**Kick-off: tracked stair-climbing patient chair**

A hire firm that supplies ambulance crews, care homes and event medics wants a battery-powered chair on tracks. It takes a patient up and down stairs and rolls on wheels on the level. Units go out to a new crew each week, get dropped, rained on and wiped with disinfectant, and come back to a depot that has hand tools only. Worn running parts must be changeable there. We plan 200 a year at a works cost below €6,500.

**Use**
- Patient up to 130 kg, sitting or lying flat; two attendants.
- Stairs up to 35°, edges up to 330 mm apart, at 4 m/min or more.
- Twenty storeys of 3 m on one charge.
- The loaded chair should roll on its wheels on both landings.
- It must not tip on a 5° ramp, sitting or flat.
- It stops and holds when the crew lets go or power fails, and can still be brought down without power. ISO 7176-28 applies.

**Loads**
- 1,300 N on the seat.
- 1,300 N on the foot support, because people step on it.
- 600 N against the backrest.
- 500 N upward at each grip.
- 20 N on a drip hook.

**Limits**
- Parked upright on its wheels, grips up: at most 760 mm wide and 1,650 mm long.
- Own mass at most 75 kg.
- 24 V, to suit the firm's chargers, with 400 W of rated travel power.
- -15 to +45 °C, rain and wet grit.

We are a small shop that builds welded aluminium frames. Our tube bender works to one centreline radius, 60 mm. There is money for small moulds, none for large steel ones.

# The design

**What a 35° flight asks**

I size for the limits: 130 kg of patient and 75 kg of chair, 205 kg or 2,011 N. On 35° the slope takes 2,011 × sin 35° = 1,153 N. Belts that slide on plastic at a friction of 0.2 add 2,011 × cos 35° × 0.2 = 329 N. That makes 741 N a track. As the chair pitches over the top edge, one stair edge can press on each track with about 1 kN.

The pulley axles are 1,112 mm apart. With edges 330 mm apart, at least three are always under the straight run, and the outer two stand 660 mm apart.

**Two drives, because landings have corners**

One motor on a cross shaft would be cheaper, but it could not steer on a landing. So the 400 W become two 24 V, 200 W gearmotors of 1,800 rpm, with 50:1 planetary gearboxes.

A pulley of 68 teeth at 8 mm pitch has a pitch radius of 86.6 mm, so each track needs 741 × 0.0866 = 64 N m. Driven straight from the gearbox it would get 1.06 × 50 × 0.6 = 32 N m. A spur pair of 18 and 70 teeth, module 2, brings the total to 194:1. Each pulley then has 1.06 × 194.4 × 0.6 × 0.96 = 119 N m, and the belt runs at 5.0 m/min. Eighteen teeth is just above the count at which a standard 20° tooth is undercut. Pinion and gear are case-hardened 16MnCr5.

The motors lie across the frame and point inward. Gearbox, motor and brake hood take 62 + 84 + 44 = 190 mm a side, out of 496 mm between the plates. Outside the tracks they would break the width limit.

**Belts that slide**

Rows of rollers would save most of the friction, but the drive has torque to spare, and rollers bring many bearings into wet grit. Each belt slides on two HDPE strips along a 145 × 65 × 2.5 mm aluminium box beam. HDPE grows about 0.16 mm per metre and kelvin more than aluminium. Over 580 mm and 35 K that is 3.2 mm, so each strip is fixed at one screw and slides 5 mm either way at the others. Each pulley turns on two 6004 bearings.

**A frame cut from plate**

Two laser-cut 6 mm plates of 6061 carry axles, motors, hinges and front wheels. Four 35 mm cross tubes join them, and a 10 mm spine ties three of the tubes together. Steel of the same shape would weigh 2.9 times as much, which the mass limit does not allow. The weldments are aged before coating, and I count on 170 MPa at their seams.

**Getting the rear wheels out of the way**

The front wheels can stay fixed ahead of the tracks, but the rear castors must clear the steps. From leg pivot to castor axle is 551 mm. Folded rearward along the track, the castors would stand about 230 mm beyond the belt, where the attendants walk. Folded forward by 99° they lie within the track's length.

Both legs are welded to one torque tube, so a single self-locking 8,000 N actuator moves them. Its shortest lever is 59 mm, which gives about 470 N m. I estimate that 130 kg asks up to 4,200 N of the actuator, which has to be tested. The stroke of 173 mm at 3.5 mm/s takes 50 s. Standing, the legs lean back against two stop screws, so the patient's weight does not rest on the actuator.

Folding forward has a price, given in the last section.

**Sitting, lying, and somebody on the footrest**

Backrest and seat turn on one hip shaft, and the leg rest hangs from the seat's front. Three more electric actuators would add cost, mass and wiring for moves that a hand can make, so lockable gas springs hold the panels.

- Lying flat, 600 N at 330 mm from the hip gives 198 N m. The spring's lever is then 82 mm, so it carries 2.4 kN. I take 3 kN; it locks to 10 kN.
- With the leg rest lowered, a person on the heel plate stands 228 mm ahead of the bar that ties the leg rest's rails. Each 30 × 3 mm rail bends by 1,300 × 0.228 / 2 = 148 N m, or 95 MPa, and reaches about 110 MPa at its screw holes.
- The same step pulls about 3.4 kN on the hip shaft. Its 25 mm of 7075 stands at 180 MPa.

**Grips and drip hook**

On the stairs the arms swing up by 60° on bought locking hinges, so that the elbows clear the steps. At full reach 500 N acts 435 mm from the hinge and 225 mm from the elbow. That is 218 and 113 N m, against 400 and 200 N m held.

The drip hook is 3 mm wire. With 20 N at 91 mm from its cap it reaches 690 MPa, so it is spring steel, held by a set screw because a weld would soften it.

**Large parts without steel moulds**

The track covers are 1,266 mm long, far beyond our mould money, so they are vacuum-formed ABS. The panel shells are rotationally moulded HDPE; back and seat are filled with rigid foam. Guards, grips and console are sintered PA12, which needs no tool. Only the brake hood and the controller box are injection moulded. All bent tubes use the 60 mm radius.

**Stopping, and coming down without power**

Each motor carries a spring-applied 1 N m brake, worth 194 N m at the pulley. The slope asks 100 N m of both tracks together, so even one brake has the torque to hold the chair.

The grip triggers are the only supply of brakes and gate drivers. With both let go the brakes close, whatever the controller does. With the stop button struck, a hand lever on the left grip lifts both brakes through one cable, and a resistor across the motors' supply rail slows the descent to an estimated 3 m/min.

All leads but the battery's plug into a sealed box under the seat; that one enters through a gland. Motor cables follow the spine, and grip cables loop at each hinge and elbow.

**Building it, and changing a belt at the depot**

Frame, legs and panel frames are welded, aged, reamed and coated. Legs, beams and axles go in first, then actuator, controller, drives, handles and wheels. The upholstered panels follow, then strips, pulleys and belts, and last the covers, drip pole and battery.

At the depot two large slotted screws free a cover. With the outer stays off, and the idler's axle screw and the tensioner slackened, the idler slides back 28 mm and the belt comes off sideways.

**Against the brief**

- Patient of 130 kg, sitting or flat: met by calculation. Even if all 1,275 N lay on the flat backrest, 330 mm from the hip, its spring would carry 5.1 kN of its 10.
- Seat load: met by calculation; even at the front edge it puts less than 2 kN on a spring that locks to 10 kN.
- Footrest (leg rest lowered), backrest, grip and hook loads: met by calculation; proof loads to be tested.
- Footrest with the leg rest raised flat: missed. 1,300 N at 465 mm from the knee, against a spring lever of 54 mm, asks 11.2 kN where the spring locks to 10. It needs a longer lever before release. A stronger lock alone would not do: the seat rails would bend at about 260 MPa at their front seams, where I count on 170.
- 35° stairs, edges 330 mm apart: met for the drive, 64 N m needed of 119; balance on the flight to be tested.
- Speed: met, 5.0 m/min for the 4 asked.
- Twenty storeys: one takes about 5 Wh, and 80 % of the 202 Wh pack gives about 32. To be tested.
- 24 V and 400 W: met; whether the firm's chargers suit the lithium-ion pack is to be checked.
- Width and length: met with the grips up, 690 and about 1,465 mm of the 760 and 1,650 allowed. Swung straight back, the grips add about 270 mm.
- Mass: the budget is 58 kg, but I estimate about 67 kg. Within 75 kg as it stands, with 8 kg left for the prop named below, and for the rear lift if the firm wants it. Whether they fit in that is to be checked, and the chair weighed.
- 5° ramp: worst lying flat with the castors swung forward, at an estimated 8°. Locked trailing they give about 15°, so crews must lock them first. To be tested.
- Holding on the flight, descent without power, ISO 7176-28: designed for, to be tested. At the stair foot holding is missed until the chair has the prop named below: let go past its balance, it falls back.
- Temperature: met for the strips, otherwise to be tested. Drops, rain, grit and disinfectant: to be tested.
- Depot repair: met. Belts and strips are changed singly, pulleys and wheels whole, because their bearings are pressed in.
- Rolling on both landings: missed at the top. The folded castors lie ahead of the centre of gravity, so the legs cannot raise the loaded chair. It drives on its tracks there, and the patient is moved while it lies on them. I ask the hire firm whether tracks alone will do at the top; unless it agrees, the chair needs a lift for its rear before release.
- Two attendants: enough, but hard work at the stair foot. They tip the chair back about 35°, past its balance at 15°, and hold an estimated 325 N a grip. One person cannot do it. Before release the chair needs a locking prop that takes its weight before the balance point, lets it down slowly while a trigger is held and stops it when the crew lets go, proved at a 35° stair foot with a 130 kg dummy and both grips let go. The model as yet has neither this prop nor the rear lift.
- Cost: not costed; parts and hours have to be priced against the €6,500 before release. Formed covers, moulded shells, printed guards, gas springs and a single leg actuator serve it.
- 200 a year, one bend radius, small moulds: met.

design.py (build123d, millimetres) builds the pieces and their assembly, and ends with product, the parts list, where each made piece names the folder of its shop programs. Its other words: bodies: what moves as one, the first standing still; joins: how the copies of a body hold; joints: a tree, each at 0 in the pose drawn; stops: copies that meet at the end of a range; loops: pins that close a linkage; couples: gears, screws, belts and cables; rolls: how it runs on the floor; cables: drawn only; order: each copy with the way it comes from, and how far; show: about six seconds of the product at work; along: threaded on before the wire is fixed; carries: the load of its use; yearly: how many are made in a year; spec: the ratings, loads, sizes and flows of such a product; drives: what moves each axis; tools: tool points with their payload. Part 1 of 5:

FILE: design.py
"""Tracked stair-climbing patient chair. x forward, y across, z up; the right side is -y."""

import functools
import math

from build123d import *


# ---------------------------------------------------------------- stance
# Track places are (u, v): u down along the track from its middle, v square to it, upward.
TRACK_HEIGHT, TRACK_SLOPE = 442, 31.3
WHEEL_D, CASTOR_D = 250, 125
WHEEL_AT = (608, WHEEL_D / 2)
HIP_AT, KNEE_AT, BOSS_AT, ELBOW_AT = (-322, 742), (150, 621), (-337, 448), (-712, 803)
BACK_LEAN, REST_DROP, LEG_RAKE, TUBE_DROP, GRIP_RISE = 17, 70, 30, 12, 53.5
BACK_RANGE, SEAT_RANGE, REST_RANGE, LEG_RANGE, POLE_RANGE, HANDLE_RANGE = 90 - BACK_LEAN, 6, REST_DROP, 99, 300, 60
ELBOW_RANGE = 360 - 2 * (GRIP_RISE + TUBE_DROP)
SIDES = (-1, 1)


def polar(r, angle, about=(0, 0)):
    return (about[0] + r * math.cos(math.radians(angle)), about[1] + r * math.sin(math.radians(angle)))


def turned_by(p, angle, about=(0, 0)):
    return polar(math.hypot(p[0], p[1]), math.degrees(math.atan2(p[1], p[0])) + angle, about)


def on_track(p):
    return turned_by((p[0], p[1] - TRACK_HEIGHT), TRACK_SLOPE)


def off_track(p):
    return turned_by(p, -TRACK_SLOPE, (0, TRACK_HEIGHT))


def bearing_to(a, b):
    return math.degrees(math.atan2(b[1] - a[1], b[0] - a[0]))


# ---------------------------------------------------------------- widths, from the middle plane outward
PLATE_IN, PLATE_T = 248, 6
PLATE_OUT = PLATE_IN + PLATE_T
BEAM_W, STAY_T, CLINCH_H, CLINCH_HOLE, COVER_T, COVER_GAP = 65, 4, 4, 8.7, 2.6, 6.5
BEAM_OUT = PLATE_OUT + BEAM_W
COVER_IN = BEAM_OUT + STAY_T + COVER_GAP
BELT_Y, LEG_Y, WHEEL_Y, ACTUATOR_Y, KNEE_Y = 296, 202, 223, 155, 122
BACK_RAIL_Y, SEAT_RAIL_Y = 116, 88.5

# ---------------------------------------------------------------- track
BELT_PITCH, PULLEY_TEETH, BELT_TEETH = 8, 68, 346
PITCH_R = PULLEY_TEETH * BELT_PITCH / (2 * math.pi)
AXLE_U = (BELT_TEETH - PULLEY_TEETH) * BELT_PITCH / 4
PULLEY_R = PITCH_R - 0.7
BELT_W, BELT_BACK_R, BELT_TOOTH_H, LUG_H, RIDGE_H = 50, 95, 3.4, 7, 2
RIB_W, RIB_R = 10, 77  # the guide rib inside the belt
GROOVE_W, GROOVE_R = RIB_W + 1, RIB_R - 1
PULLEY_W, PULLEY_WEB, PULLEY_RIM_R, PULLEY_LIP, PULLEY_HUB_R, IDLER_HUB_R, PULLEY_SEAT, PULLEY_BORE = 42, 4, 72, (78, 12), 33, 27, 15, 37
PULLEY_HOLES, PULLEY_HOLE_D, PULLEY_HOLE_R = 6, 28, 52.5
PULLEY_IN = BELT_Y - PULLEY_W / 2
GAP_W, GAP_DEPTH = 5, 3.8  # round-bottomed tooth gaps
GAP_R = PULLEY_R - GAP_DEPTH + GAP_W / 2
PULLEY_BEARING, WHEEL_BEARING, SEAT_PRESS = (20, 42, 12), (12, 32, 10), 0.015  # 6004 and 6201, in N7 seats
AXLE_SPIGOT_D, AXLE_COLLAR_D, AXLE_COLLAR_L, AXLE_SHOULDER_D, AXLE_TAP = 14, 32, 12, 26, 20
AXLE_SHOULDER = BELT_Y - PULLEY_W / 2 + PULLEY_SEAT - PULLEY_BEARING[2] - PLATE_OUT
AXLE_CLIP = AXLE_SHOULDER + PULLEY_W - 2 * (PULLEY_SEAT - PULLEY_BEARING[2])
AXLE_L, AXLE_END_D, AXLE_END_TAP, STAY_WASHER = BEAM_W + STAY_T - 0.2, AXLE_SPIGOT_D - 0.1, 12, (6.4, 18, 1.6)  # a screw clamps each stay to its axle's shoulder
TAKE_UP = (-3, 3)  # the idler's travel to tension the belt
LAY_ON = 28  # with its stay off the idler goes so far back, and the belt's rib clears both rims
BEAM_L, BEAM_WALL, BEAM_R, STRIP_T, STRIP_L = 948, 2.5, 4, 10, 958
BEAM_NOTCH = (441, 136, 30)  # start, height, corner: the wide walls make room for pulley and guard, the narrow ones run on under the strips
BEAM_H = round(2 * (PULLEY_R - BELT_TOOTH_H - STRIP_T))
BEAM_BOLTS = [(u, v) for u in (-350, -40, 190, 370) for v in (-52, 52)]
BEAM_WINDOWS, BEAM_ACCESS_D = {106: range(-212, 253, 116), 64: [-308]}, 18
STRIP_SCREWS, STRIP_FLOOR, STRIP_HEAD_W, STRIP_LEAD = [(-435, -13), (-145, 13), (145, -13), (435, 13)], 4.8, 10, 3
# A strip is fixed at one screw, and slides 5 either way (55 K) at the others. The screws are tight on sleeves that stand 0.2 above its floor
STRIP_FIXED, STRIP_SLIDE, STRIP_SLEEVE = STRIP_SCREWS[2], 5, (5.2, 7, 5)
STRIP_HOLE, STRIP_SLOTS = STRIP_SLEEVE[1] + 0.2, [at for at in STRIP_SCREWS if at != STRIP_FIXED]
STAY_SCREWS, STAY_W, STAY_TAIL, STAY_STOP_D, TOMMY_D = (398, 426), 36, 384, 36, 5
STAY_STOP_THROW = (TAKE_UP[1] - TAKE_UP[0]) / 2
BEAM_NUTS = (STAY_TAIL - STAY_STOP_D / 2 + sum(TAKE_UP) / 2, *STAY_SCREWS)
COVER_R, COVER_DEPTH, COVER_EDGE_R, COVER_SCREW_U = 77, 10, 9, 537
COVER_HEAD_D, COVER_HEAD_H, COVER_SLOT, COVER_SHANK, COVER_HOLE = 30, 12, (3, 5), 10, 12
COVER_STANDOFF, TRAY_STANDOFF = (6, CLINCH_HOLE, 10), (4, 7.1, 6)  # thread, hole, length; their flush heads are drawn into the sheet
COVER_SPACER, COVER_SEAT, COVER_WASHER = (18, 8.6, COVER_GAP), (26, 4), (6.4, 28, 1)  # the rubber washer takes up the formed wall's scatter
BLOCK_U, BLOCK_SIZE, BLOCK_SCREW_V, JACK_Y, JACK_L = 497, (18, 44, 18), 14, 8, 65  # the tensioner

# ---------------------------------------------------------------- track drive
MODULE, PINION_TEETH, GEAR_TEETH, BACKLASH, GEARBOX_RATIO = 2, 18, 70, 0.15, 50
GEAR_W, GEAR_WEB, GEAR_RIM_R, GEAR_BOSS, GEAR_BORE, GEAR_SCREWS, GEAR_SCREW_R = 14, 4, 61, 3, 30, 6, 27.5
GEAR_HOLE_D, GEAR_HOLE_R = 22, 47
PINION_W, PINION_Y = 16, PLATE_OUT + 2
MOTOR_ANGLE = -5 * 360 / GEAR_TEETH
MOTOR_AT = polar(MODULE * (PINION_TEETH + GEAR_TEETH) / 2, MOTOR_ANGLE, (-AXLE_U, 0))
MOTOR_SHAFT_D, MOTOR_PILOT_D, MOTOR_SCREW_R, KEY, KEYWAY_DEPTH = 14, 40, 28, (5, 16), 2.3
GEARBOX_D, GEARBOX_L, MOTOR_D, MOTOR_L = 72, 62, 76, 84
BRAKE_D, BRAKE_L, BRAKE_SCREW_R, BRAKE_SCREWS, ENCODER_D, ENCODER_L = 56, 29, 24, (60, 180, 300), 32, 8
BRAKE_PIN, BRAKE_LEVER, HOOD_SLOT = (-31.5, 15), (66, 6), (7, 22, 4)  # the hand release: its pin; its reach and width; the hood's slot for it, with the lean of its sides
BRAKE_EYE, BRAKE_PAD_T, BRAKE_LIFT, TAIL_TURN = 10 - BRAKE_LEVER[0], 5, 15, 25  # the motors' tails are turned so that the wire between both levers passes under the backrest's strut
TAIL_Y = PLATE_IN - GEARBOX_L - MOTOR_L
HOOD_L, HOOD_WALL, HOOD_SCREW_R, HOOD_SEAT, HOOD_CABLE_Z, HOOD_GROMMET = 44, 2.5, 33, 34, 33, (8, 12, 3)  # the grommet: bore, hole, wall
MOTOR_SCREWS = [polar(MOTOR_SCREW_R, a, MOTOR_AT) for a in (45, 135, 225, 315)]
GUARD_R, GUARD_NOSE_R, GUARD_WALL, GUARD_H, GUARD_CUP = 77.5, 29.5, 2.5, 16, (25, 24)
GUARD_SCREWS = [polar(80, MOTOR_ANGLE + side * 40, (-AXLE_U, 0)) for side in SIDES]
# Round each pulley a wall fills the slot between side plate and belt to within 1 mm, and laps the beam's end; a plate shuts the tensioner's window.
NIP_R, NIP_WALL, NIP_H, NIP_LAP = 88, 2, BELT_Y - BELT_W / 2 - 1 - PLATE_OUT, 12
NIP_GUARDS = {"Drive": (-1, AXLE_U, GUARD_R + 1, (492, 76)), "Idler": (1, AXLE_U + TAKE_UP[1], 34, (540, 55))}  # the track's end, the wall's centre, the opening in its floor, a screw
NIP_SCREWS = {name: [(end * u, side * v) for side in SIDES] for name, (end, _, _, (u, v)) in NIP_GUARDS.items()}
HATCH_AT, HATCH_SIZE, HATCH_PITCH = (462, 11), (58, 112, 2), 98
HATCH_SCREWS = [(HATCH_AT[0], HATCH_AT[1] + side * HATCH_PITCH / 2) for side in SIDES]

# ---------------------------------------------------------------- castor legs
LEG_W, LEG_MID, NOTCH_AT, NOTCH_W = 44, (186, 389), 329, 24
NOTCH_BACK = 12
LEG_T, LEG_MID_T, LEG_CRANK, LEG_TAIL, LEG_CHANNEL = 24, 40, 114, 50, (196, 304, 28, 34)
LEG_OFFSET, LEG_NECK = 14, 46  # the head is cranked forward from its neck, which gives the actuator its arm when the legs are folded
LEG_TOP_AT = polar(LEG_CRANK, 90 - LEG_RAKE, BOSS_AT)
PIVOT_AT = polar(LEG_OFFSET, -LEG_RAKE, LEG_TOP_AT)
PIVOT = on_track(PIVOT_AT)
FOOT_Z, FOOT_SIZE, FOOT_HOLES = 181, (130, 80, 8), [(x, y) for x in (-49, 49) for y in (-28, 28)]
LEG_L = (LEG_TOP_AT[1] - FOOT_Z) / math.cos(math.radians(LEG_RAKE))
FOOT_X = polar(LEG_L, -90 - LEG_RAKE, LEG_TOP_AT)[0]
CASTOR_TOP, CASTOR_TRAIL, CASTOR_PLATE_T, PEDAL_AT = FOOT_Z - FOOT_SIZE[2], 52, 4, (-88, -17)
SWIVEL_R, LOCK_RING_R, LOCK_PIN_D, LOCK_Z, LOCK_TRAVEL = 35, 20, 8, -15, 6  # the swivel lock, on the castor's inner side
LEG_BUSH, HIP_BUSH = (20, 23, 21.5, 30), (25, 28, 21.5, 35)  # bore, seat, length, flange
BUSH_FLANGE, RUN = 1.5, 0.06  # RUN: the clearance that comes off a shaft
TORQUE_TUBE, LEG_SHAFT_BORE, TIE_D, BOSS_D, BOSS_T = (36, 5), 10, 16, 40, 3
CHEEK_T, CHEEK_R, CHEEK_GAP = 12, (24, 17), 0.5
LEG_IN, LEG_OUT = LEG_Y - LEG_T / 2, LEG_Y + LEG_T / 2
# The actuator's end switches end the legs' range both ways. Its gearbox stands 12 above the leg rest's strut
ACTUATOR_LINE, ACTUATOR_OUT, ACTUATOR_EYE_W, ACTUATOR_FORK, ACTUATOR_LUG_R, ACTUATOR_LUG_T = 6.5, 485, 25, 28, 11, 8
ACTUATOR_TRIM = 5  # its inner switch is set on the finished chair, so far either way, with a gauge between folded leg and cross tube
ACTUATOR_AT = polar(ACTUATOR_OUT, ACTUATOR_LINE, BOSS_AT)
ACTUATOR_IN = round(math.dist(ACTUATOR_AT, turned_by((BOSS_AT[0] - PIVOT_AT[0], BOSS_AT[1] - PIVOT_AT[1]), LEG_RANGE, PIVOT_AT)), 1)

# ---------------------------------------------------------------- frame
CROSS_TUBE, HEAVY_TUBE, LUG_T, LUG_R, TUBE_PLAY = (35, 3), (35, 6), 10, 12, 0.3
PLATE_PLAY, PLATE_LOW, STOP_ARM = 0.6, -82, 39  # a slot's room over coated plate; the plates' edge, 20 inside the treads; where the legs' tails meet their stop
# With the actuator out on its switch, two screws are run up to the tails and locked: they carry the standing chair, and take up 3 either way in the welded frame.
STOP_SCREW, STOP_GAP = (10, 45), 3
STOP_TUBE = on_track(turned_by((STOP_ARM, -(LEG_W + CROSS_TUBE[0]) / 2 - STOP_GAP), 90 - LEG_RAKE, LEG_TOP_AT))
CROSS_TUBES = [(-408, -57), STOP_TUBE, (74, 48), (505, -55)]  # the two in the middle are the heavy ones; the third stands clear of the folded legs and their foot plates
HIP = on_track(HIP_AT)
SPINE_FLOOR, NOSE_CLIP = -32, (116, -12)  # NOSE_CLIP: on the spine's upper edge, for the actuator's cable
SPINE_WINDOW = [(-8, -14, 5), (80, -14, 8), (80, 16, 8), (46, 16, 12)]
SPINE_CLIPS, PLATE_CLIP = [((-345, -13), -1), ((-325, -13), 1), ((-217, -5), -1), ((-200, -5), 1)], (-480, 40)

# ---------------------------------------------------------------- panels
# Panel places are (s, t): s along the panel from its hinge, t square to it, toward the patient.
SHELL_WALL, SHELL_EDGE_R, SHELL_DRAFT, PAD_EDGE_R = 3, 6, 2, 12
RAIL, RAIL_BEND_R = (25, 5), 60  # a wall that a screw through it does not crush
HIP_SPACER, KNEE_BUSH_D = (30, 2), 12
EYE_R, EYE_W, EYE_STEM, EYE_STEM_W, LEAD_IN = 19, 25, 28, 30, 0.5
SEAT_RAIL_T, SEAT_RAIL_DROP = -77.5, 60
KNEE_S, KNEE_T = KNEE_AT[0] - HIP_AT[0], KNEE_AT[1] - HIP_AT[1]
BAR_SIZE, BAR_T, LINK_SLOT, BAR_TENON = (16, 42), -72, 4, (15, 5)
LINK_W, LINK_T, LINK_TONGUE, LINK_SCREW, LINK_SHOULDER = 35, 24, 12, 60, (19, 50)
BAR_HALF = KNEE_Y - LINK_T / 2 + LINK_SLOT
FORK_D, FORK_L, FORK_FLAT, FORK_SLOT, FORK_SOCKET = 35, 66, 13.4, (13.2, 20), 24
BACK_HOOP_S, SHIN_S = 425, 261
REST_RAIL, REST_HOOP_S, REST_HOOP_T, HEEL_T, HEEL_LAP = (30, 3), 465, 167, 4, 6
REST_BAR_S, REST_BAR_T, REST_BAR_BELLY = 133, 12, (25, 20)  # its upper face and thickness; how far behind the rails' plane its middle reaches, and over what half width
RIVET_HOLE, RIVET_SINK, RIVET_L = 7, 8, 12.5  # M5 rivet nuts with reduced heads, sunk flush
# Corners are (s, t, radius) in side view and (s, y, radius) in plan.
BACK_FRONT = [(0, 29, 0), (104, 33, 200), (300, 50, 300), (400, 40, 200), (445, 31, 100), (565, -5, 200), (658, 13, 300), (830, 42, 0)]
BACK_REAR = [(0, -11, 0), (334, -17, 10), (340, RAIL[0] / 2, 8), (444, RAIL[0] / 2, 15), (492, -13, 40), (578, -20, 200), (690, 2, 300), (830, 27, 0)]
BACK_PLAN = [(44, 190, 30), (312, 190, 22), (326, 168, 16), (560, 168, 70), (640, 118, 60), (790, 112, 60)]
BACK_PAD_TOP = [(0, 61, 0), (230, 84, 300), (330, 92, 200), (442, 67, 300), (548, 40, 160), (660, 55, 0)]
BACK_PAD_PLAN = [(27, 190, 30), (540, 190, 90), (622, 140, 40)]
HEAD_PAD_TOP = [(600, 21, 0), (790, 66, 0)]
HEAD_PAD_PLAN = [(624, 100, 25), (752, 100, 35)]
SEAT_FRONT = [(0, -11, 0), (342, -11, 160), (480, -60, 0)]
SEAT_REAR = [(0, -27, 0), (40, -27, 12), (108, -89, 25), (480, -89, 0)]
SEAT_PLAN = [(30, 200, 30), (452, 200, 30)]
SEAT_PAD_TOP = [(0, 30, 0), (335, 30, 200), (520, -31, 0)]
SEAT_PAD_UNDER = [*SEAT_FRONT[:2], (449, -49, 0), (520, -49, 0)]
SEAT_PAD_PLAN = [(27, 200, 30), (488, 200, 30)]
REST_FRONT, REST_REAR = [(0, 70, 0), (500, 70, 0)], [(0, -9, 0), (500, -9, 0)]
REST_PLAN = [(66, 160, 25), (404, 160, 12)]
REST_PAD_TOP = [(0, 113, 0), (500, 108, 0)]
REST_PAD_PLAN = [(81, 160, 25), (400, 160, 25)]
# The hollow behind each shell, where its frame lies: half width, floor, end
BACK_HOLLOW, SEAT_HOLLOW, REST_HOLLOW = (133, RAIL[0] / 2, 420), (108, SEAT_RAIL_T + RAIL[0] / 2, 560), (140, REST_RAIL[0] / 2, 500)
WAIST_S, THIGH_S, STRAP_W, STRAP_T, STRAP_FOLD = 88, 241, 25, 1.5, 22
BUCKLE_BAR, BUCKLE_END, KEEPER_Y, KEEPER_SIZE = (23, 3.2), (38, 43), 62, (15, 1)  # the adjusters at both ends of the buckle, and the loops that keep the tails
BACK_SCREWS = [(s, side * y) for s, y in ((WAIST_S, BACK_RAIL_Y), (BACK_HOOP_S, 30)) for side in SIDES]
SEAT_SCREWS = [(s, side * SEAT_RAIL_Y) for s in (THIGH_S, 380) for side in SIDES]
REST_SCREWS = [(s, side * KNEE_Y) for s in (SHIN_S, 105) for side in SIDES]  # 1.5 N m, which the thinner tube bears
PEG_D, PEG_L, PEG_BARB, PEG_PLATE = 12, 9, (0.6, 3.6), (36, 8, 2)  # the pads' studs; barb: height, depth; anchor plate: across, sunk, thick
STUD_D = PEG_D - 0.2
BACK_PEGS, HEAD_PEGS = [(s, side * 70) for s in (170, 350, 575) for side in SIDES], [(715, side * 55) for side in SIDES]
SEAT_PEGS, REST_PEGS = [(s, side * 150) for s in (110, 320) for side in SIDES], [(s, side * 80) for s in (130, 350) for side in SIDES]
# Straps: s, screw's y, back of the frame, half width, front, folds of each tail. The torso's are 1930 long, and close round 1500 of girth
CHEST_STRAP = (BACK_HOOP_S, BACK_SCREWS[3][1], -RAIL[0] / 2, BACK_PAD_PLAN[0][1], 92, 3)
WAIST_STRAP = (WAIST_S, BACK_RAIL_Y, -RAIL[0] / 2, BACK_PLAN[0][1], 95, 3)
THIGH_STRAP = (THIGH_S, SEAT_RAIL_Y, SEAT_RAIL_T - RAIL[0] / 2, SEAT_PLAN[0][1], 44, 1)
SHIN_STRAP = (SHIN_S, KNEE_Y, -REST_RAIL[0] / 2, REST_PAD_PLAN[0][1], 123, 1)

# ---------------------------------------------------------------- struts
STRUT_D, STRUT_ROD_D, STRUT_NECK, STRUT_HEAD, STRUT_PIN, STRUT_PIN_L, STRUT_PLAY = 28, 10, 24, 27, 10, 25, 0.2
STRUT_EYE_W = 14  # beside its lug an eye has 1 of end play, for the coated plate's scatter
STRUT_DIMPLE = (30, -25, 5, 0.8)  # the dimples near each end of the tube: from the end, round from its flank, across, deep
RELEASE_Y, RELEASE_SCREWS, RELEASE_FOOT, RELEASE_PIN_Z = 46, (-33, -19), 5, -15  # the release levers under the seat bar
RELEASE_BOWS = {"Seat": [(45, 92), (110, 120)], "Rest": [(45, 88), (110, 124), (190, 112)]}  # their cables, along the seat's strut and out from the middle plane
BACK_EYE, SEAT_EYE, REST_EYE = (397, -5), (417, -79), (119, -19)
BACK_ANCHOR, SEAT_ANCHOR, REST_ANCHOR = (-430, 680), (-40, 523), (-90, 489)
BACK_EYE_AT = turned_by((BACK_EYE[0], -BACK_EYE[1]), 90 + BACK_LEAN, HIP_AT)
SEAT_EYE_AT = turned_by(SEAT_EYE, 0, HIP_AT)
REST_EYE_AT = turned_by(REST_EYE, -REST_DROP, KNEE_AT)
# The tube's eye, the rod's eye, the tube's length, the side of the spine, the travel in and out.
STRUTS = {"Back": (BACK_ANCHOR, BACK_EYE_AT, 240, -1, (-145.9, 0)), "Seat": (SEAT_EYE_AT, SEAT_ANCHOR, 134, -1, (0, 37.4)), "Rest": (REST_EYE_AT, REST_ANCHOR, 170, 1, (0, 113.2))}
# The back's strut takes 3000 N lying flat, so it straddles its lugs with a clevis at each end; the two others lie beside theirs
STRUT_Y = {name: 0 if name == "Back" else strut[3] * STRUT_PIN_L / 2 for name, strut in STRUTS.items()}

# ---------------------------------------------------------------- front wheels
RIM_R, RIM_IN_R, RIM_W, HUB_R, BEAD = 97.5, 85, 30, 24, (14, 4)
SPOKES, SPOKE_W, SPOKE_T, SPOKE_R, SPOKE_CENTRE, SPOKE_PHASE, SPOKE_FILLET = 6, 8, 16, 55, 47, 5, 4.5
TYRE_W, TYRE_BLOCKS, TYRE_BLOCK_H = 44, 12, 3
ARM_T, ARM_SCREWS = 15, [(-14, 56), (11, 56)]
ARM_STEP = (47, 1)  # above this height the head stands so much prouder than the shank
ARM_OUTLINE = [(-26, 69, 1), (-26, 42, 1), (-12, 42, 5), (-12, -28, 16), (22, -28, 16), (22, 69, 1)]
WHEEL_SPACER = (18, 12.2, RIM_W - 2 * WHEEL_BEARING[2])

# ---------------------------------------------------------------- handles
HANDLE_TUBE, HANDLE_SPAN, HANDLE_Y = (25, 3), (48, 172), 233
HINGE_AT, HINGE_D, HINGE_T, HINGE_PIVOT_D, HINGE_SCREW_R, HINGE_PEG_D = 210, 56, 14, 20, 21, 6  # behind the cover each arm swings up for the stairs
STUB_END, STUB_SCREWS, SPIGOT_D = 122, (134, 160), HANDLE_TUBE[0] - 2 * HANDLE_TUBE[1] - 0.2
BALL_D, BALL_FLAT, ROSETTE = 35, 14, (32, 2.5, 11, 5)  # ROSETTE: across, thick, radius and size of its four pegs
ROSETTE_HOLE = ROSETTE[3] + 0.1  # for the pegs
KNUCKLE_CUT, KNUCKLE_GAP, KNUCKLE_BOSS, NECK_D, NECK_END = 22.5, 0.3, (24, 26), 20, 48
SHANK_D, SHANK_END, SHANK_SCREW_AT, COLLAR_PRESS = 18, 90, 79, 0.04
FERRULE_D, FERRULE_END, SPIGOT_END = 28, 89, 100
FERRULE_SCREWS = {57: -1, 79: 1}  # by their place: the first goes in from the outer flank, the second from the inner
GROMMET_D, GROMMET_SPAN, CABLE_SPOT = 6, (6.5, 22.5), (8, 15)  # CABLE_SPOT: the spot face of the slanted hole, across and out from the stem's axis
COLLAR_SPAN, COLLAR_D, COLLAR_GROOVE, STEM_D, STEM_SHOULDER = (52, 68), 24, (2, 0.8), 27, 103
STEM_SPIGOT, STEM_BORE, STEM_FLAT, GRIP_SCREWS, GRIP_SEAT, STEM_CABLE_AT, GRIP_WALL = (20, 163), 7, (7.5, 107), (114, 126), 14, 107, 3
GRIP_BELL = [(14.5, STEM_SHOULDER), (21, 122), (25, 150), (32.5, 157), (32.5, 160), (21, 168), (14, 174)]
# Sections of the grip: along the stem, forward of it, tilt, depth, width.
GRIP_ROWS = [(166, 0, 0, 30, 28), (182, 1, 5, 30, 28), (201, 4, 13, 31, 29), (225, 10, 26, 33, 30), (244, 19, 42, 37, 33), (256, 35, 53, 42, 37), (270, 52, 53, 43, 39), (283, 62, 52, 36, 34), (289, 67, 52, 18, 20)]
TRIGGER_AT, TRIGGER_TILT, STICK_AT, STICK_FACE = (240, 46), 143, (268, 49), 17.5
# The hand lever that lifts both brakes lies on the outer flank of the left grip; its places run from its pin toward the elbow
HAND_LEVER_AT, HAND_LEVER_SEAT, HAND_LEVER_SCREWS, HAND_LEVER_PIN_Z, HAND_LEVER_W, HAND_LEVER_FOOT, HAND_LEVER_RANGE = 108, 26, (-34, -18), 29, 14, 5, 40
HAND_LEVER_ARM = 20  # from its pin to the wire: 12.9 of pull, of which each brake's lever takes 6.3

# ---------------------------------------------------------------- drip pole
POLE_X, POLE_TOP, POLE_TUBE, POLE_STEM, POLE_COLLAR = -78, 1274, (19, 0.8), (16, 2), (25, 884, 904)
SOCKET_SIZE, SOCKET_Z, SOCKET_DEPTH, SOCKET_SCREW, COLLAR_SCREW = (25, 70), 508, 56, 20, 6
POLE_Y = PLATE_IN - SOCKET_SIZE[0] / 2
POLE_FOOT = SOCKET_Z + SOCKET_SIZE[1] - SOCKET_DEPTH
COLLAR_LAP, PLUG_H, CAP_SIZE, HOOK_SINK, HOOK_PLAY = 8, 12, (8, 12), 3, 0.2
CAP_AT = POLE_TOP + HOOK_SINK - CAP_SIZE[0]
POLE_STEM_TOP = POLE_COLLAR[2] - COLLAR_LAP + POLE_RANGE
HOOK_WIRE, HOOK_R, HOOK_SPAN, HOOK_TWIST, HOOK_TIP = 3, 13.5, 228, 13, 7

# ---------------------------------------------------------------- battery and controller
BATTERY_U, BATTERY_V, BATTERY_T = (-268, -120), (6, 138), 44
TRAY_T, TRAY_H, TRAY_FLANGE, TRAY_PLAY = 2, 66, 26, 0.5
TRAY_SCREWS = [(u - TRAY_PLAY, v) for u in (BATTERY_U[0] - 20, BATTERY_U[1] + 20) for v in (26, 62)]
PLUG_SIZE, PLUG_V, LATCH_DEPTH, BATTERY_SCREW_L = (19, 30, 42), 109, 3.5, 12
BOX_U, BOX_SIZE, BOX_WALL, MOULD_DRAFT, LID_T, LID_EAR, GASKET_T = 32, (190, 160, 46), 3, 1, 3, 16, 2
GASKET_GAP, BOX_COLLAR_D = 1.3, 7.4  # the lid stops on four collars, with the gasket of soft closed-cell EPDM foam squeezed by a third
BOX_TOP = SPINE_FLOOR - LID_T - GASKET_GAP
BOX_SCREWS = [(x * (BOX_SIZE[0] / 2 - 6), y * (BOX_SIZE[1] / 2 - 6)) for x in SIDES for y in SIDES]
LID_SCREWS = [x * (BOX_SIZE[0] + LID_EAR) / 2 for x in SIDES]
BOARD_SIZE, BOARD_X, BOARD_Z, BOARD_HOLE_D = (146, 110, 1.6), 9, 8, 3.2
BOARD_HOLES = [(x * (BOARD_SIZE[0] / 2 - 5), y * (BOARD_SIZE[1] / 2 - 5)) for x in SIDES for y in SIDES]
FUSE_AT, FUSE_PEG_D, GLAND_Z, GLAND_PITCH, GLAND_PLAY = (-21, -46), 2.4, 20, 1.5, 0.2
# Where the leads enter: the wall's thread, the way that the wall looks, and the place along it. The battery's passes a gland; all others are plugged in.
INLETS = {"right grip": (16, (-1, 0), -51), "left grip": (16, (-1, 0), 51), "actuator": (16, (0, -1), 58), "console": (16, (0, 1), -39),
          "right motor": (20, (-1, 0), -18), "left motor": (20, (-1, 0), 18), "battery": (16, (0, -1), -36)}
CONNECTORS = {16: (12, 20, 55, 19), 20: (17, 25, 60, 24)}  # M12 to IEC 61076-2, and M17: the plug's thread, width and length, and the flats of the socket's nut
SOCKET_TAIL, SOCKET_FLANGE, SOCKET_FLOOR = 15, 6, -2
# The braking resistor hangs under the lid, which gives its heat to the spine. RESISTOR_TERMINAL is on the board.
RESISTOR_AT, RESISTOR_SIZE, RESISTOR_EAR, RESISTOR_TAG, RESISTOR_OHMS, RESISTOR_TERMINAL = (38, -24), (50, 29, 15), 2, 10, 4.7, (29, -47)
RESISTOR_SCREWS = [(side * 19.85, side * 10.7) for side in SIDES]  # the 50 W housing's standard holes, 39.7 x 21.4
TERMINAL_IN, TERMINAL_H, TERMINAL_REACH = 7, 6, 36.5  # each lead's terminal stands behind its inlet: so far in from the board's edge, so high, and at most so far along the rear edge
# The console lies in the backrest's hollow, between the attendants' hands. The stop button stands on a step, sunk into the shell, so that its head is the proudest thing on it
CONSOLE_AT, CONSOLE_SPAN, CONSOLE_W, CONSOLE_H, CONSOLE_STEP, CONSOLE_WALL = (240, -60), (-55, 62), 40, 22, (16, 7.5), 2.5
STOP_X, GAUGE_X, MAIN_X, STOP_DEPTH, STOP_WELL_D, GAUGE_DEPTH = 44, 0, -26, 22, 22, 16
CONSOLE_SCREWS, CONSOLE_EAR_R, CONSOLE_GLAND_Z = [(10, side * 28) for side in SIDES], 7, (CONSOLE_H - CONSOLE_WALL) / 2
CONSOLE_NUTS, STOP_WELL = [(CONSOLE_AT[0] + x, CONSOLE_AT[1] - y) for x, y in CONSOLE_SCREWS], (CONSOLE_AT[0] + STOP_X, CONSOLE_AT[1])

THIN_RING, SHAFT_TAP = 5, 2.5  # a thinner ring has no chamfer at its back; a shaft is tapped so many diameters deep
COARSE = {3: 0.5, 4: 0.7, 5: 0.8, 6: 1, 8: 1.25, 10: 1.5, 12: 1.75}
CLEAR = {3: 3.4, 4: 4.5, 5: 5.5, 6: 6.6, 8: 9, 10: 11, 12: 12.5}


# ---------------------------------------------------------------- sketches and cutters
def rounded_path(corners, closed=True):
    """Lines through corners (x, y, radius), each corner rounded."""
    points, stops = [Vector(c[0], c[1]) for c in corners], []
    for k, (p, corner) in enumerate(zip(points, corners)):
        r = corner[2] if len(corner) > 2 and (closed or 0 < k < len(points) - 1) else 0
        if not r:
            stops.append([p])
            continue
        a, b = (points[k - 1] - p).normalized(), (points[(k + 1) % len(points)] - p).normalized()
        half = math.acos(a.dot(b)) / 2
        stops.append([p + a * (r / math.tan(half)), p + (a + b).normalized() * (r / math.sin(half) - r), p + b * (r / math.tan(half))])
    edges = []
    for here, after in zip(stops, stops[1:] + stops[:1] * closed):
        edges += [Edge.make_three_point_arc(*here)] if len(here) == 3 else []
        edges += [Edge.make_line(here[-1], after[0])] if (after[0] - here[-1]).length > 1e-6 else []
    return Wire(edges)


def outline(corners):
    face = Face(rounded_path(corners))
    return face if face.normal_at().Z > 0 else -face


def half_section(corners):
    """The (r, z) profile of a round piece, to be revolved about z."""
    return Plane.XZ * outline(corners)


def tap_drill(d, pitch=None):
    return math.ceil(10 * (d - (pitch or COARSE[d])) - 1e-6) / 10


def drilled(d, depth):
    """A blind hole down from z = 0, with the drill's point."""
    return Solid.revolve(half_section([(0, 0), (d / 2, 0), (d / 2, -depth), (0, -depth - 0.3 * d)]), 360, Axis.Z)


def tapped(d, depth, pitch=None):
    """A blind thread down from z = 0, drilled two pitches deeper."""
    return Solid.make_cylinder(d / 2, depth, Plane.XY.offset(-depth)) + drilled(tap_drill(d, pitch), depth + 2 * (pitch or COARSE[d]))


def rivet_hole(wall):
    """Down from z = 0 through a wall, countersunk for a rivet nut."""
    r, sink = RIVET_HOLE / 2, RIVET_SINK / 2
    return Solid.revolve(half_section([(0, 0), (sink, 0), (r, r - sink), (r, -wall - 1), (0, -wall - 1)]), 360, Axis.Z)


def facing(at, way):
    """A place whose z looks along way."""
    return Plane(at, z_dir=way).location


def toothed(module, teeth, backlash):
    """Involute teeth of 20 degrees, the first on +x."""
    pitch_r, pressure = module * teeth / 2, math.radians(20)
    base_r, tip_r, root_r = pitch_r * math.cos(pressure), pitch_r + module, pitch_r - 1.25 * module
    involute = lambda a: math.tan(a) - a
    thick = module * math.pi / 2 - backlash
    half = lambda r: math.degrees(thick / (2 * pitch_r) + involute(pressure) - involute(math.acos(min(base_r / r, 1))))
    low_r, edges = max(base_r, root_r), []
    radii = (low_r, (low_r + tip_r) / 2, tip_r)
    for k in range(teeth):
        a, step = k * 360 / teeth, 360 / teeth
        for way in SIDES:
            edges.append(Edge.make_three_point_arc(*(polar(r, a + way * half(r)) for r in radii)))
            edges += [Edge.make_line(polar(root_r, a + way * half(low_r)), polar(low_r, a + way * half(low_r)))] if low_r > root_r else []
        edges.append(Edge.make_three_point_arc(*(polar(tip_r, a + way * half(tip_r)) for way in (-1, 0, 1))))
        edges.append(Edge.make_three_point_arc(*(polar(root_r, b) for b in (a + half(low_r), a + step / 2, a + step - half(low_r)))))
    face = Face(Wire(edges))
    return face if face.normal_at().Z > 0 else -face


def make_tube(d, wall, length):
    with BuildPart() as tube:
        with BuildSketch():
            Circle(d / 2)
            Circle(d / 2 - wall, mode=Mode.SUBTRACT)
        extrude(amount=length)
    return tube.part


def make_ring(d, bore, length, edge=0.3):
    back = [(d / 2, 0)] if length < THIN_RING else [(d / 2 - edge, 0), (d / 2, edge)]
    with BuildPart() as ring:
        revolve(half_section([(bore / 2, 0), *back, (d / 2, length - edge), (d / 2 - edge, length), (bore / 2, length)]), Axis.Z)
    return ring.part


def make_shaft(d, length, thread=None):
    """A plain shaft along z from 0, with lead-ins; tapped at both ends if a thread is given."""
    r = (d - RUN) / 2
    with BuildPart() as shaft:
        revolve(half_section([(0, 0), (r - 1, 0), (r, 1), (r, length - 1), (r - 1, length), (0, length)]), Axis.Z)
        if thread:
            with Locations(facing((0, 0, 0), (0, 0, -1)), (0, 0, length)):
                add(tapped(thread, SHAFT_TAP * thread), mode=Mode.SUBTRACT)
    return shaft.part


# ---------------------------------------------------------------- frame (plates lie in x = u, y = v)
def handle_point(along, above=0):
    """A place on the handle tube, as (u, v)."""
    return on_track(turned_by((along, above), -TUBE_DROP, ELBOW_AT))


def wheel_point(x, z):
    """A place beside the front wheel's axle, as (u, v)."""
    return on_track((WHEEL_AT[0] + x, WHEEL_AT[1] + z))


HINGE = handle_point(HINGE_AT)
HINGE_SCREWS, HINGE_PEGS = [polar(HINGE_SCREW_R, a) for a in (45, 135, 225, 315)], [(0, side * HINGE_SCREW_R) for side in SIDES]
PLATE_OUTLINE = [(-640, PLATE_LOW, 82), (-380, PLATE_LOW, 60), (-340, -76, 60), (PIVOT[0] + 20, -76, 60), (-220, -72, 80), (440, -72, 60), (490, PLATE_LOW, 60), (561, PLATE_LOW, 50), (612, 22, 40), (*wheel_point(-35, 10), 0),
                 (*wheel_point(-12, -8), 0), *((*wheel_point(x, z), r) for x, z, r in ARM_OUTLINE[3:]), (*wheel_point(-28, 69), 20), (590, 80, 30), (540, 70, 60), (-360, 76, 60), (HIP[0] + 26, HIP[1] + 2, 25),
                 (HIP[0] + 6, HIP[1] + 23, 19), (HIP[0] - 14, HIP[1] + 16, 15), (HIP[0] - 32, 84, 20), (-640, 84, 83)]  # behind the covers
# The last window lets a spanner through to the tensioner
PLATE_WINDOWS = [(-430, -372, -22, 56), (-352, -305, -36, 38), (-262, -126, 14, 56), (-220, -56, -54, -12), (-24, 100, -54, -2), (-80, 42, 10, 42), (116, 174, -54, 54), (206, 354, -54, 54), (386, 488, -30, 52)]
# Holes of the side plate that are drilled after cutting: places, diameter, thread.
PLATE_HOLES = [(BEAM_BOLTS + MOTOR_SCREWS + [turned_by(p, 0, HINGE) for p in HINGE_SCREWS] + [(BLOCK_U, side * BLOCK_SCREW_V) for side in SIDES], CLEAR[6], None),
               ([wheel_point(*p) for p in ARM_SCREWS], CLEAR[5], None), ([wheel_point(0, 0)], CLEAR[12], None),
               (GUARD_SCREWS + NIP_SCREWS["Drive"] + NIP_SCREWS["Idler"], CLEAR[4], None), (TRAY_SCREWS + [PLATE_CLIP], 5, 5), (HATCH_SCREWS, 4, 4)]
PLATE_SEATS = [((-AXLE_U, 0), AXLE_SPIGOT_D), (PIVOT, LEG_BUSH[0]), (HIP, HIP_BUSH[0]), *((turned_by(p, 0, HINGE), HINGE_PEG_D) for p in HINGE_PEGS)]


def side_plate_blank():
    with BuildSketch() as blank:
        add(outline(PLATE_OUTLINE))
        with Locations(CROSS_TUBES[2]):
            Circle(CROSS_TUBE[0] / 2 + 12)
        for u0, u1, v0, v1 in PLATE_WINDOWS:
            with Locations(((u0 + u1) / 2, (v0 + v1) / 2)):
                RectangleRounded(u1 - u0, v1 - v0, 15, mode=Mode.SUBTRACT)
        with Locations(*CROSS_TUBES):
            Circle((CROSS_TUBE[0] + TUBE_PLAY) / 2, mode=Mode.SUBTRACT)
        with Locations(MOTOR_AT):
            Circle(MOTOR_PILOT_D / 2 + 0.1, mode=Mode.SUBTRACT)
        with Locations((AXLE_U + (TAKE_UP[1] - LAY_ON) / 2, 0)):
            SlotCenterToCenter(TAKE_UP[1] + LAY_ON, AXLE_SPIGOT_D + 0.3, mode=Mode.SUBTRACT)
        with Locations(wheel_point(-15.5, 32)):  # the sight slot beside the wheel arm
            SlotOverall(19, 6, rotation=90 + TRACK_SLOPE, mode=Mode.SUBTRACT)
    return blank.sketch


def make_plate(blank, thickness, holes):
    """A cut plate with its drilled, reamed and tapped holes: (places, diameter, thread)."""
    with BuildPart() as plate:
        extrude(blank, thickness)
        for places, d, _ in holes:
            with Locations(*places):
                Cylinder(d / 2, 3 * thickness, mode=Mode.SUBTRACT)
    return plate.part


def make_side_plate():
    return make_plate(side_plate_blank(), PLATE_T, PLATE_HOLES + [([p], d, None) for p, d in PLATE_SEATS])


def make_cross_tube():
    return make_tube(*CROSS_TUBE, 2 * PLATE_OUT)


def make_heavy_cross_tube():
    return make_tube(*HEAVY_TUBE, 2 * PLATE_OUT)


def make_stop_tube():
    """A heavy cross tube, tapped along x through both walls for the legs' stop screws."""
    with BuildPart() as tube:
        add(make_heavy_cross_tube())
        with Locations(*[facing((0, 0, PLATE_OUT + side * LEG_Y), (1, 0, 0)) for side in SIDES]):
            Cylinder(STOP_SCREW[0] / 2, 2 * HEAVY_TUBE[0], mode=Mode.SUBTRACT)
    return tube.part


SPINE_EYES = [on_track(p) for p in (BACK_ANCHOR, SEAT_ANCHOR, REST_ANCHOR)]
SPINE_HOLES = [([p for p, _ in SPINE_CLIPS], 5, 5)]


def spine_blank():
    """The backbone: it ties three cross tubes together and anchors the three struts."""
    back, seat, (rear, stop, middle, _) = on_track(BACK_ANCHOR), on_track(SEAT_ANCHOR), CROSS_TUBES
    with BuildSketch() as blank:
        add(outline([(back[0] - 2, back[1] + LUG_R - 0.5, 0), (back[0] - 6, back[1] - 10, 0), (rear[0] - 14, rear[1] - 19, 0), (rear[0] + 17.5, rear[1] - 16, 0), (-360, -42, 30), (-310, -35, 60), (stop[0], -35, 0), (-225, SPINE_FLOOR, 20),
                     (BOX_U + LID_SCREWS[1] + 12, SPINE_FLOOR, 6), (BOX_U + LID_SCREWS[1] + 12, NOSE_CLIP[1], 8), (middle[0] + 24, NOSE_CLIP[1], 6), (middle[0] + 22, middle[1] + 6, 0), (middle[0] - 22, middle[1] - 6, 0), (-12, 6, 20), (-56, 6, 10),
                     (seat[0] + LUG_R, seat[1], 0), (seat[0] - LUG_R + 2, seat[1] + 6, 0), (-120, 8, 30), (-300, 0, 100), (-400, -8, 100)][::-1]))
        with Locations(back, seat):
            Circle(LUG_R)
        with Locations(rear, stop, middle):
            Circle(CROSS_TUBE[0] / 2 + 6.5)
            Circle((CROSS_TUBE[0] + TUBE_PLAY) / 2, mode=Mode.SUBTRACT)
        add(outline(SPINE_WINDOW), mode=Mode.SUBTRACT)
    return blank.sketch


def make_spine():
    with BuildPart() as spine:
        add(make_plate(spine_blank(), LUG_T, [(SPINE_EYES, STRUT_PIN, None), *SPINE_HOLES]))
        with Locations(*[facing((BOX_U + x, SPINE_FLOOR, LUG_T / 2), (0, -1, 0)) for x in LID_SCREWS], facing((*NOSE_CLIP, LUG_T / 2), (0, 1, 0))):
            add(tapped(5, 12), mode=Mode.SUBTRACT)
    return spine.part


def actuator_lug_blank():
    """x runs from the actuator's pin toward its rod; the lug reaches under its gearbox."""
    tube, r, top, foot = ACTUATOR_TUBE, ACTUATOR_LUG_R, 31, 90
    throat = 18  # the radius round the gearbox's corner
    with BuildSketch() as blank:
        add(outline([(-r, 0), (r, 0), (r - 2, top, throat), (tube[0] - 10, top + 6), tube, (tube[0] + 28, tube[1], 2), (tube[0] + 28, foot, 30), (-16, foot, 25), (-34, 45, 40)]))
        Circle(r)
        with Locations(tube):
            Circle(CROSS_TUBE[0] / 2, mode=Mode.SUBTRACT)
    return blank.sketch


ACTUATOR_TUBE = turned_by(tuple(a - b for a, b in zip(off_track(CROSS_TUBES[2]), ACTUATOR_AT)), -180 - ACTUATOR_LINE)


def make_actuator_lug():
    return make_plate(actuator_lug_blank(), ACTUATOR_LUG_T, [([(0, 0)], STRUT_PIN, None)])


def hoop_lug_blank(eye, hoop_s, rail_d):
    """A strut's lug, in the panel's (s, t), with a saddle for the hoop."""
    behind = [(eye[0], eye[1] - LUG_R), (hoop_s - STRAP_W / 2 - 1, -rail_d / 2)]
    with BuildSketch() as blank:
        add(outline([*behind, (hoop_s - 4, -rail_d / 2), (hoop_s - 4, rail_d / 2), (min(eye[0] + 45, hoop_s - 12), rail_d / 2, 10), polar(LUG_R, 110, eye)]))
        with Locations(eye):
            Circle(LUG_R)
        with Locations((hoop_s, 0)):
            Circle(rail_d / 2, mode=Mode.SUBTRACT)
    return blank.sketch


def back_lug_blank():
    return hoop_lug_blank(BACK_EYE, BACK_HOOP_S, RAIL[0])


def rest_lug_blank():
    """It hooks behind the rest's bar, against which the strut pushes it."""
    face, behind = REST_BAR_S, -REST_BAR_BELLY[0]
    with BuildSketch() as blank:
        with Locations(REST_EYE):
            Circle(LUG_R)
        add(outline([polar(LUG_R, -120, REST_EYE), (face, behind - 10, 10), (face + REST_BAR_T, behind - 10, 4), (face + REST_BAR_T, behind), (face, behind), (face, REST_RAIL[0] / 2 - 4), polar(LUG_R, 150, REST_EYE)]))
    return blank.sketch


def seat_lug_blank():
    face = KNEE_S - BAR_SIZE[0] / 2
    with BuildSketch() as blank:
        with Locations(SEAT_EYE):
            Circle(LUG_R)
        add(outline([(SEAT_EYE[0], SEAT_EYE[1] - LUG_R), (face, SEAT_EYE[1] - LUG_R + 2), (face, SEAT_EYE[1] + LUG_R), (SEAT_EYE[0], SEAT_EYE[1] + LUG_R)]))
    return blank.sketch


def make_back_lug():
    return make_plate(back_lug_blank(), LUG_T, [([BACK_EYE], STRUT_PIN, None)])


def make_seat_lug():
    return make_plate(seat_lug_blank(), LUG_T, [([SEAT_EYE], STRUT_PIN, None)])


def make_rest_lug():
    return make_plate(rest_lug_blank(), LUG_T, [([REST_EYE], STRUT_PIN, None)])


# ---------------------------------------------------------------- track units (round pieces: z points outward)
def beam_notch():
    start, high, corner = BEAM_NOTCH
    return outline([(u, side * high / 2, corner) for u, side in ((start, -1), (start + 2.5 * corner, -1), (start + 2.5 * corner, 1), (start, 1))])

def make_track_beam():
    """Hollow profile along x, y = v, z outward from the side plate."""
    with BuildPart() as beam:
        with BuildSketch(Plane.YZ):
            with Locations((0, BEAM_W / 2)):
                RectangleRounded(BEAM_H, BEAM_W, BEAM_R)
                RectangleRounded(BEAM_H - 2 * BEAM_WALL, BEAM_W - 2 * BEAM_WALL, BEAM_R - BEAM_WALL, mode=Mode.SUBTRACT)
        extrude(amount=BEAM_L / 2, both=True)
        for d, places in BEAM_WINDOWS.items():
            with Locations(*[(u, 0) for u in places]):
                Cylinder(d / 2, 3 * BEAM_W, mode=Mode.SUBTRACT)
        with PolarLocations(0, 2):
            add(Solid.extrude(beam_notch(), (0, 0, BEAM_W)), mode=Mode.SUBTRACT)
        with Locations(*BEAM_BOLTS):
            Cylinder(CLEAR[6] / 2, BEAM_W, mode=Mode.SUBTRACT)
        with Locations(*[(u, v, BEAM_W) for u, v in BEAM_BOLTS]):  # for the socket spanner
            Cylinder(BEAM_ACCESS_D / 2, BEAM_W, mode=Mode.SUBTRACT)
        with Locations(*[(side * u, 0, BEAM_W) for u in BEAM_NUTS for side in SIDES]):
            Cylinder(CLINCH_HOLE / 2, BEAM_W, mode=Mode.SUBTRACT)
        with Locations(*[facing((u, side * BEAM_H / 2, BELT_Y - PLATE_OUT - side * y), (0, side, 0)) for u, y in STRIP_SCREWS for side in SIDES]):
            add(rivet_hole(BEAM_WALL), mode=Mode.SUBTRACT)
    return beam.part


def make_slide_strip():
    """The belt's teeth slide on its two lands, and its rib runs in the groove."""
    floor = GROOVE_R - BEAM_H / 2
    with BuildPart() as strip:
        Box(STRIP_L, PULLEY_W, STRIP_T, align=(Align.CENTER, Align.CENTER, Align.MIN))
        chamfer(strip.edges().filter_by(Axis.Y).group_by(Axis.Z)[-1], STRIP_LEAD)
        with Locations((0, 0, floor)):
            Box(STRIP_L + 2, GROOVE_W, STRIP_T, align=(Align.CENTER, Align.CENTER, Align.MIN), mode=Mode.SUBTRACT)
        with Locations((*STRIP_FIXED, STRIP_T)):
            CounterBoreHole(STRIP_HOLE / 2, STRIP_HEAD_W / 2, STRIP_T - STRIP_FLOOR)
        for z, wide in ((0, STRIP_HOLE), (STRIP_FLOOR, STRIP_HEAD_W)):
            with BuildSketch(Plane.XY.offset(z)):
                with Locations(*STRIP_SLOTS):
                    SlotCenterToCenter(2 * STRIP_SLIDE, wide)
            extrude(amount=STRIP_T, mode=Mode.SUBTRACT)
    return strip.part


def pulley_blank():
    seat, half = (PULLEY_BEARING[1] - SEAT_PRESS) / 2, PULLEY_W / 2
    inside = [(PULLEY_BORE / 2, PULLEY_SEAT), (seat, PULLEY_SEAT), (seat, 0.5), (seat + 0.5, 0)]
    groove = [(PULLEY_R, half - GROOVE_W / 2), (GROOVE_R, half - GROOVE_W / 2)]
    lower = [*inside, (PULLEY_R, 0), *groove]
    with BuildPart() as blank:
        revolve(half_section([*lower, *((r, PULLEY_W - z) for r, z in lower[::-1])]), Axis.Z)
    return blank.part


def annulus(r0, r1, z0, z1):
    return Solid.revolve(half_section([(r0, z0), (r1, z0), (r1, z1), (r0, z1)]), 360, Axis.Z)


def make_pulley(driven):
    """68 teeth of 8 mm pitch, on two bearings."""
    hub, recesses = PULLEY_HUB_R if driven else IDLER_HUB_R, (PULLEY_LIP, (PULLEY_RIM_R, (PULLEY_W - PULLEY_WEB) / 2))
    with BuildPart() as pulley:
        add(pulley_blank())
        with BuildSketch():
            with PolarLocations(GAP_R + 1.5, PULLEY_TEETH):
                SlotCenterToCenter(3, GAP_W)
        extrude(amount=PULLEY_W, mode=Mode.SUBTRACT)
        for r, depth in recesses:
            add([annulus(hub, r, z, z + depth) for z in (0, PULLEY_W - depth)], mode=Mode.SUBTRACT)
        with PolarLocations(PULLEY_HOLE_R, PULLEY_HOLES, 30):
            Cylinder(PULLEY_HOLE_D / 2, 3 * PULLEY_W, mode=Mode.SUBTRACT)
        if driven:
            with Locations(*[facing((*polar(GEAR_SCREW_R, k * 360 / GEAR_SCREWS), 0), (0, 0, -1)) for k in range(GEAR_SCREWS)]):
                add(tapped(5, 12), mode=Mode.SUBTRACT)
    return pulley.part


def make_drive_pulley():
    return make_pulley(True)


def make_idler_pulley():
    return make_pulley(False)


def make_pulley_axle():
    """Fixed axle; z = 0 on the side plate's outer face."""
    spigot, collar, shoulder, seat = (AXLE_SPIGOT_D - 0.04) / 2, AXLE_COLLAR_D / 2, AXLE_SHOULDER_D / 2, PULLEY_BEARING[0] / 2
    end, nose = 0.5 - PLATE_T, AXLE_END_D / 2
    with BuildPart() as axle:
        revolve(half_section([(0, end), (spigot - 0.5, end), (spigot, end + 0.5), (spigot, 0), (collar - 0.5, 0), (collar, 0.5), (collar, AXLE_COLLAR_L - 0.5), (collar - 0.5, AXLE_COLLAR_L), (shoulder, AXLE_COLLAR_L),
                              (shoulder, AXLE_SHOULDER), (seat, AXLE_SHOULDER), (seat, AXLE_CLIP), (seat - 0.5, AXLE_CLIP), (seat - 0.5, AXLE_CLIP + 1.3), (seat, AXLE_CLIP + 1.3),  # groove to DIN 471
                              (seat, BEAM_W - 0.7), (seat - 0.7, BEAM_W), (nose, BEAM_W), (nose, AXLE_L - 0.3), (nose - 0.3, AXLE_L), (0, AXLE_L)]), Axis.Z)
        with Locations(facing((0, 0, end), (0, 0, -1))):
            add(tapped(8, AXLE_TAP), mode=Mode.SUBTRACT)
        with Locations((0, 0, AXLE_L)):
            add(tapped(6, AXLE_END_TAP), mode=Mode.SUBTRACT)
    return axle.part


def gear_blank():
    """z = 0 is the face against the pulley; the spigot centres in the bearing's seat."""
    tip, spigot, face = MODULE * (GEAR_TEETH / 2 + 1), (PULLEY_BEARING[1] - RUN) / 2, -GEAR_BOSS - GEAR_W
    with BuildPart() as blank:
        revolve(half_section([(GEAR_BORE / 2, GEAR_BOSS - 0.5), (spigot - 0.5, GEAR_BOSS - 0.5), (spigot, GEAR_BOSS - 1), (spigot, 0), (PULLEY_HUB_R, 0), (PULLEY_HUB_R, -GEAR_BOSS, 1), (tip, -GEAR_BOSS), (tip, face),
                              (GEAR_RIM_R, face), (GEAR_RIM_R, -GEAR_BOSS - GEAR_WEB, 1), (GEAR_BORE / 2, -GEAR_BOSS - GEAR_WEB)]), Axis.Z)
    return blank.part


def make_gear():
    with BuildPart() as gear:
        extrude(Pos(0, 0, -2 * GEAR_W) * toothed(MODULE, GEAR_TEETH, BACKLASH), 3 * GEAR_W)
        add(gear_blank(), mode=Mode.INTERSECT)
        with PolarLocations(GEAR_SCREW_R, GEAR_SCREWS):
            Cylinder(CLEAR[5] / 2, 4 * GEAR_W, mode=Mode.SUBTRACT)
        with PolarLocations(GEAR_HOLE_R, GEAR_SCREWS):
            Cylinder(GEAR_HOLE_D / 2, 4 * GEAR_W, mode=Mode.SUBTRACT)
    return gear.part


def pinion_blank():
    tip, bore = MODULE * (PINION_TEETH / 2 + 1), MOTOR_SHAFT_D / 2
    with BuildPart() as blank:
        revolve(half_section([(bore, 0.5), (bore + 0.5, 0), (tip, 0), (tip, PINION_W), (bore, PINION_W)]), Axis.Z)
    return blank.part


def make_pinion():
    with BuildPart() as pinion:
        extrude(toothed(MODULE, PINION_TEETH, BACKLASH), PINION_W)
        add(pinion_blank(), mode=Mode.INTERSECT)
        Box(MOTOR_SHAFT_D / 2 + KEYWAY_DEPTH, KEY[0], 3 * PINION_W, align=(Align.MIN, Align.CENTER, Align.CENTER), mode=Mode.SUBTRACT)  # keyway to DIN 6885
    return pinion.part


STAY_HOLES = [([(0, 0)], AXLE_SPIGOT_D, None), ([(COVER_SCREW_U - AXLE_U, 0)], CLINCH_HOLE, None)]


def axle_stay_blank():
    """Carries the outer end of an axle and the cover's nut; its slots follow the idler's take-up."""
    tail, near, far = (u - AXLE_U for u in (STAY_TAIL, *STAY_SCREWS))
    with BuildSketch() as blank:
        add(outline([(tail, -12, 3), (-30, -STAY_W / 2, 60), (STAY_W / 2, -STAY_W / 2, 17), (STAY_W / 2, STAY_W / 2, 17), (-30, STAY_W / 2, 60), (tail, 12, 3)]))
        with Locations(*[(u - sum(TAKE_UP) / 2, 0) for u in (near, far)]):
            SlotCenterToCenter(TAKE_UP[1] - TAKE_UP[0], CLEAR[6], mode=Mode.SUBTRACT)
    return blank.sketch


def make_axle_stay():
    return make_plate(axle_stay_blank(), STAY_T, STAY_HOLES)


STAY_STOP_HOLES = [([(0, 0)], CLEAR[6], None), ([(STAY_STOP_THROW + STAY_STOP_D / 2 - 1.5 * TOMMY_D, 0)], TOMMY_D, None)]


def stay_stop_blank():
    """An eccentric, turned by a pin spanner until the axle is square, and locked: the belt's pull cannot slide the stay in its slots."""
    with BuildSketch() as blank:
        with Locations((STAY_STOP_THROW, 0)):
            Circle(STAY_STOP_D / 2)
    return blank.sketch


def make_stay_stop():
    return make_plate(stay_stop_blank(), STAY_T, STAY_STOP_HOLES)


def make_tension_block():
    with BuildPart() as block:
        Box(*BLOCK_SIZE, align=(Align.CENTER, Align.CENTER, Align.MIN))
        with Locations(*[(0, side * BLOCK_SCREW_V) for side in SIDES]):
            Cylinder(3, 3 * BLOCK_SIZE[2], mode=Mode.SUBTRACT)
        with Locations(facing((0, 0, JACK_Y), (1, 0, 0))):
            Cylinder(4, 2 * BLOCK_SIZE[0], mode=Mode.SUBTRACT)
    return block.part


def cover_screw_blank():
    r, rim = COVER_HEAD_D / 2, COVER_HEAD_H - 4
    with BuildPart() as blank:
        with BuildSketch(Plane.XZ):
            with BuildLine():
                Polyline((0, COVER_HEAD_H), (0, -COVER_SHANK), (2.3, -COVER_SHANK), (3, 0.7 - COVER_SHANK), (3, -2), (2.3, -2), (2.3, 0), (r, 0), (r, rim))
                TangentArc((0, COVER_HEAD_H), (r, rim), tangent=(1, 0))
            make_face()
        revolve(axis=Axis.Z)
    return blank.part


def make_cover_screw():
    with BuildPart() as screw:
        add(cover_screw_blank())
        with Locations((0, 0, COVER_HEAD_H)):
            Box(2 * COVER_HEAD_D, COVER_SLOT[0], 2 * COVER_SLOT[1], mode=Mode.SUBTRACT)
    return screw.part


def hood_body(inset=0):
    """z = 0 on the motor's tail; with inset, the room inside the wall."""
    r, high = MOTOR_D / 2 - inset, HOOD_L - inset
    with BuildPart() as body:
        revolve(half_section([(0, 0), (r, 0), (r - high * math.tan(math.radians(MOULD_DRAFT)), high, 3.5 - inset), (0, high)]), Axis.Z)
        if not inset:
            with Locations(*[(0, side * HOOD_SCREW_R) for side in SIDES]):
                add(post(3, HOOD_L, HOOD_SEAT), mode=Mode.SUBTRACT)
    return body.part


def hood_slot():
    wide, high, lean = HOOD_SLOT
    half, mouth = wide / 2, wide / 2 + high * math.tan(math.radians(lean))
    return Solid.extrude(Plane.YZ * outline([(-mouth, 0), (mouth, 0), (half, high, 2), (-half, high, 2)]), (-MOTOR_D, 0, 0))


def hood_moulding():
    with BuildPart() as hood:
        add(hood_body())
        add(hood_body(HOOD_WALL), mode=Mode.SUBTRACT)
        with BuildSketch():
            with PolarLocations(HOOD_SCREW_R + 3, 2, 90):
                SlotCenterToCenter(6, 8)
        extrude(amount=HOOD_L - 1, taper=-MOULD_DRAFT)
        with Locations(*[(0, side * HOOD_SCREW_R) for side in SIDES]):
            Cone(2.2, CLEAR[3] / 2, HOOD_SEAT + 1, align=(Align.CENTER, Align.CENTER, Align.MIN), mode=Mode.SUBTRACT)
        add(hood_body(), mode=Mode.INTERSECT)
        add(hood_slot(), mode=Mode.SUBTRACT)
    return hood.part
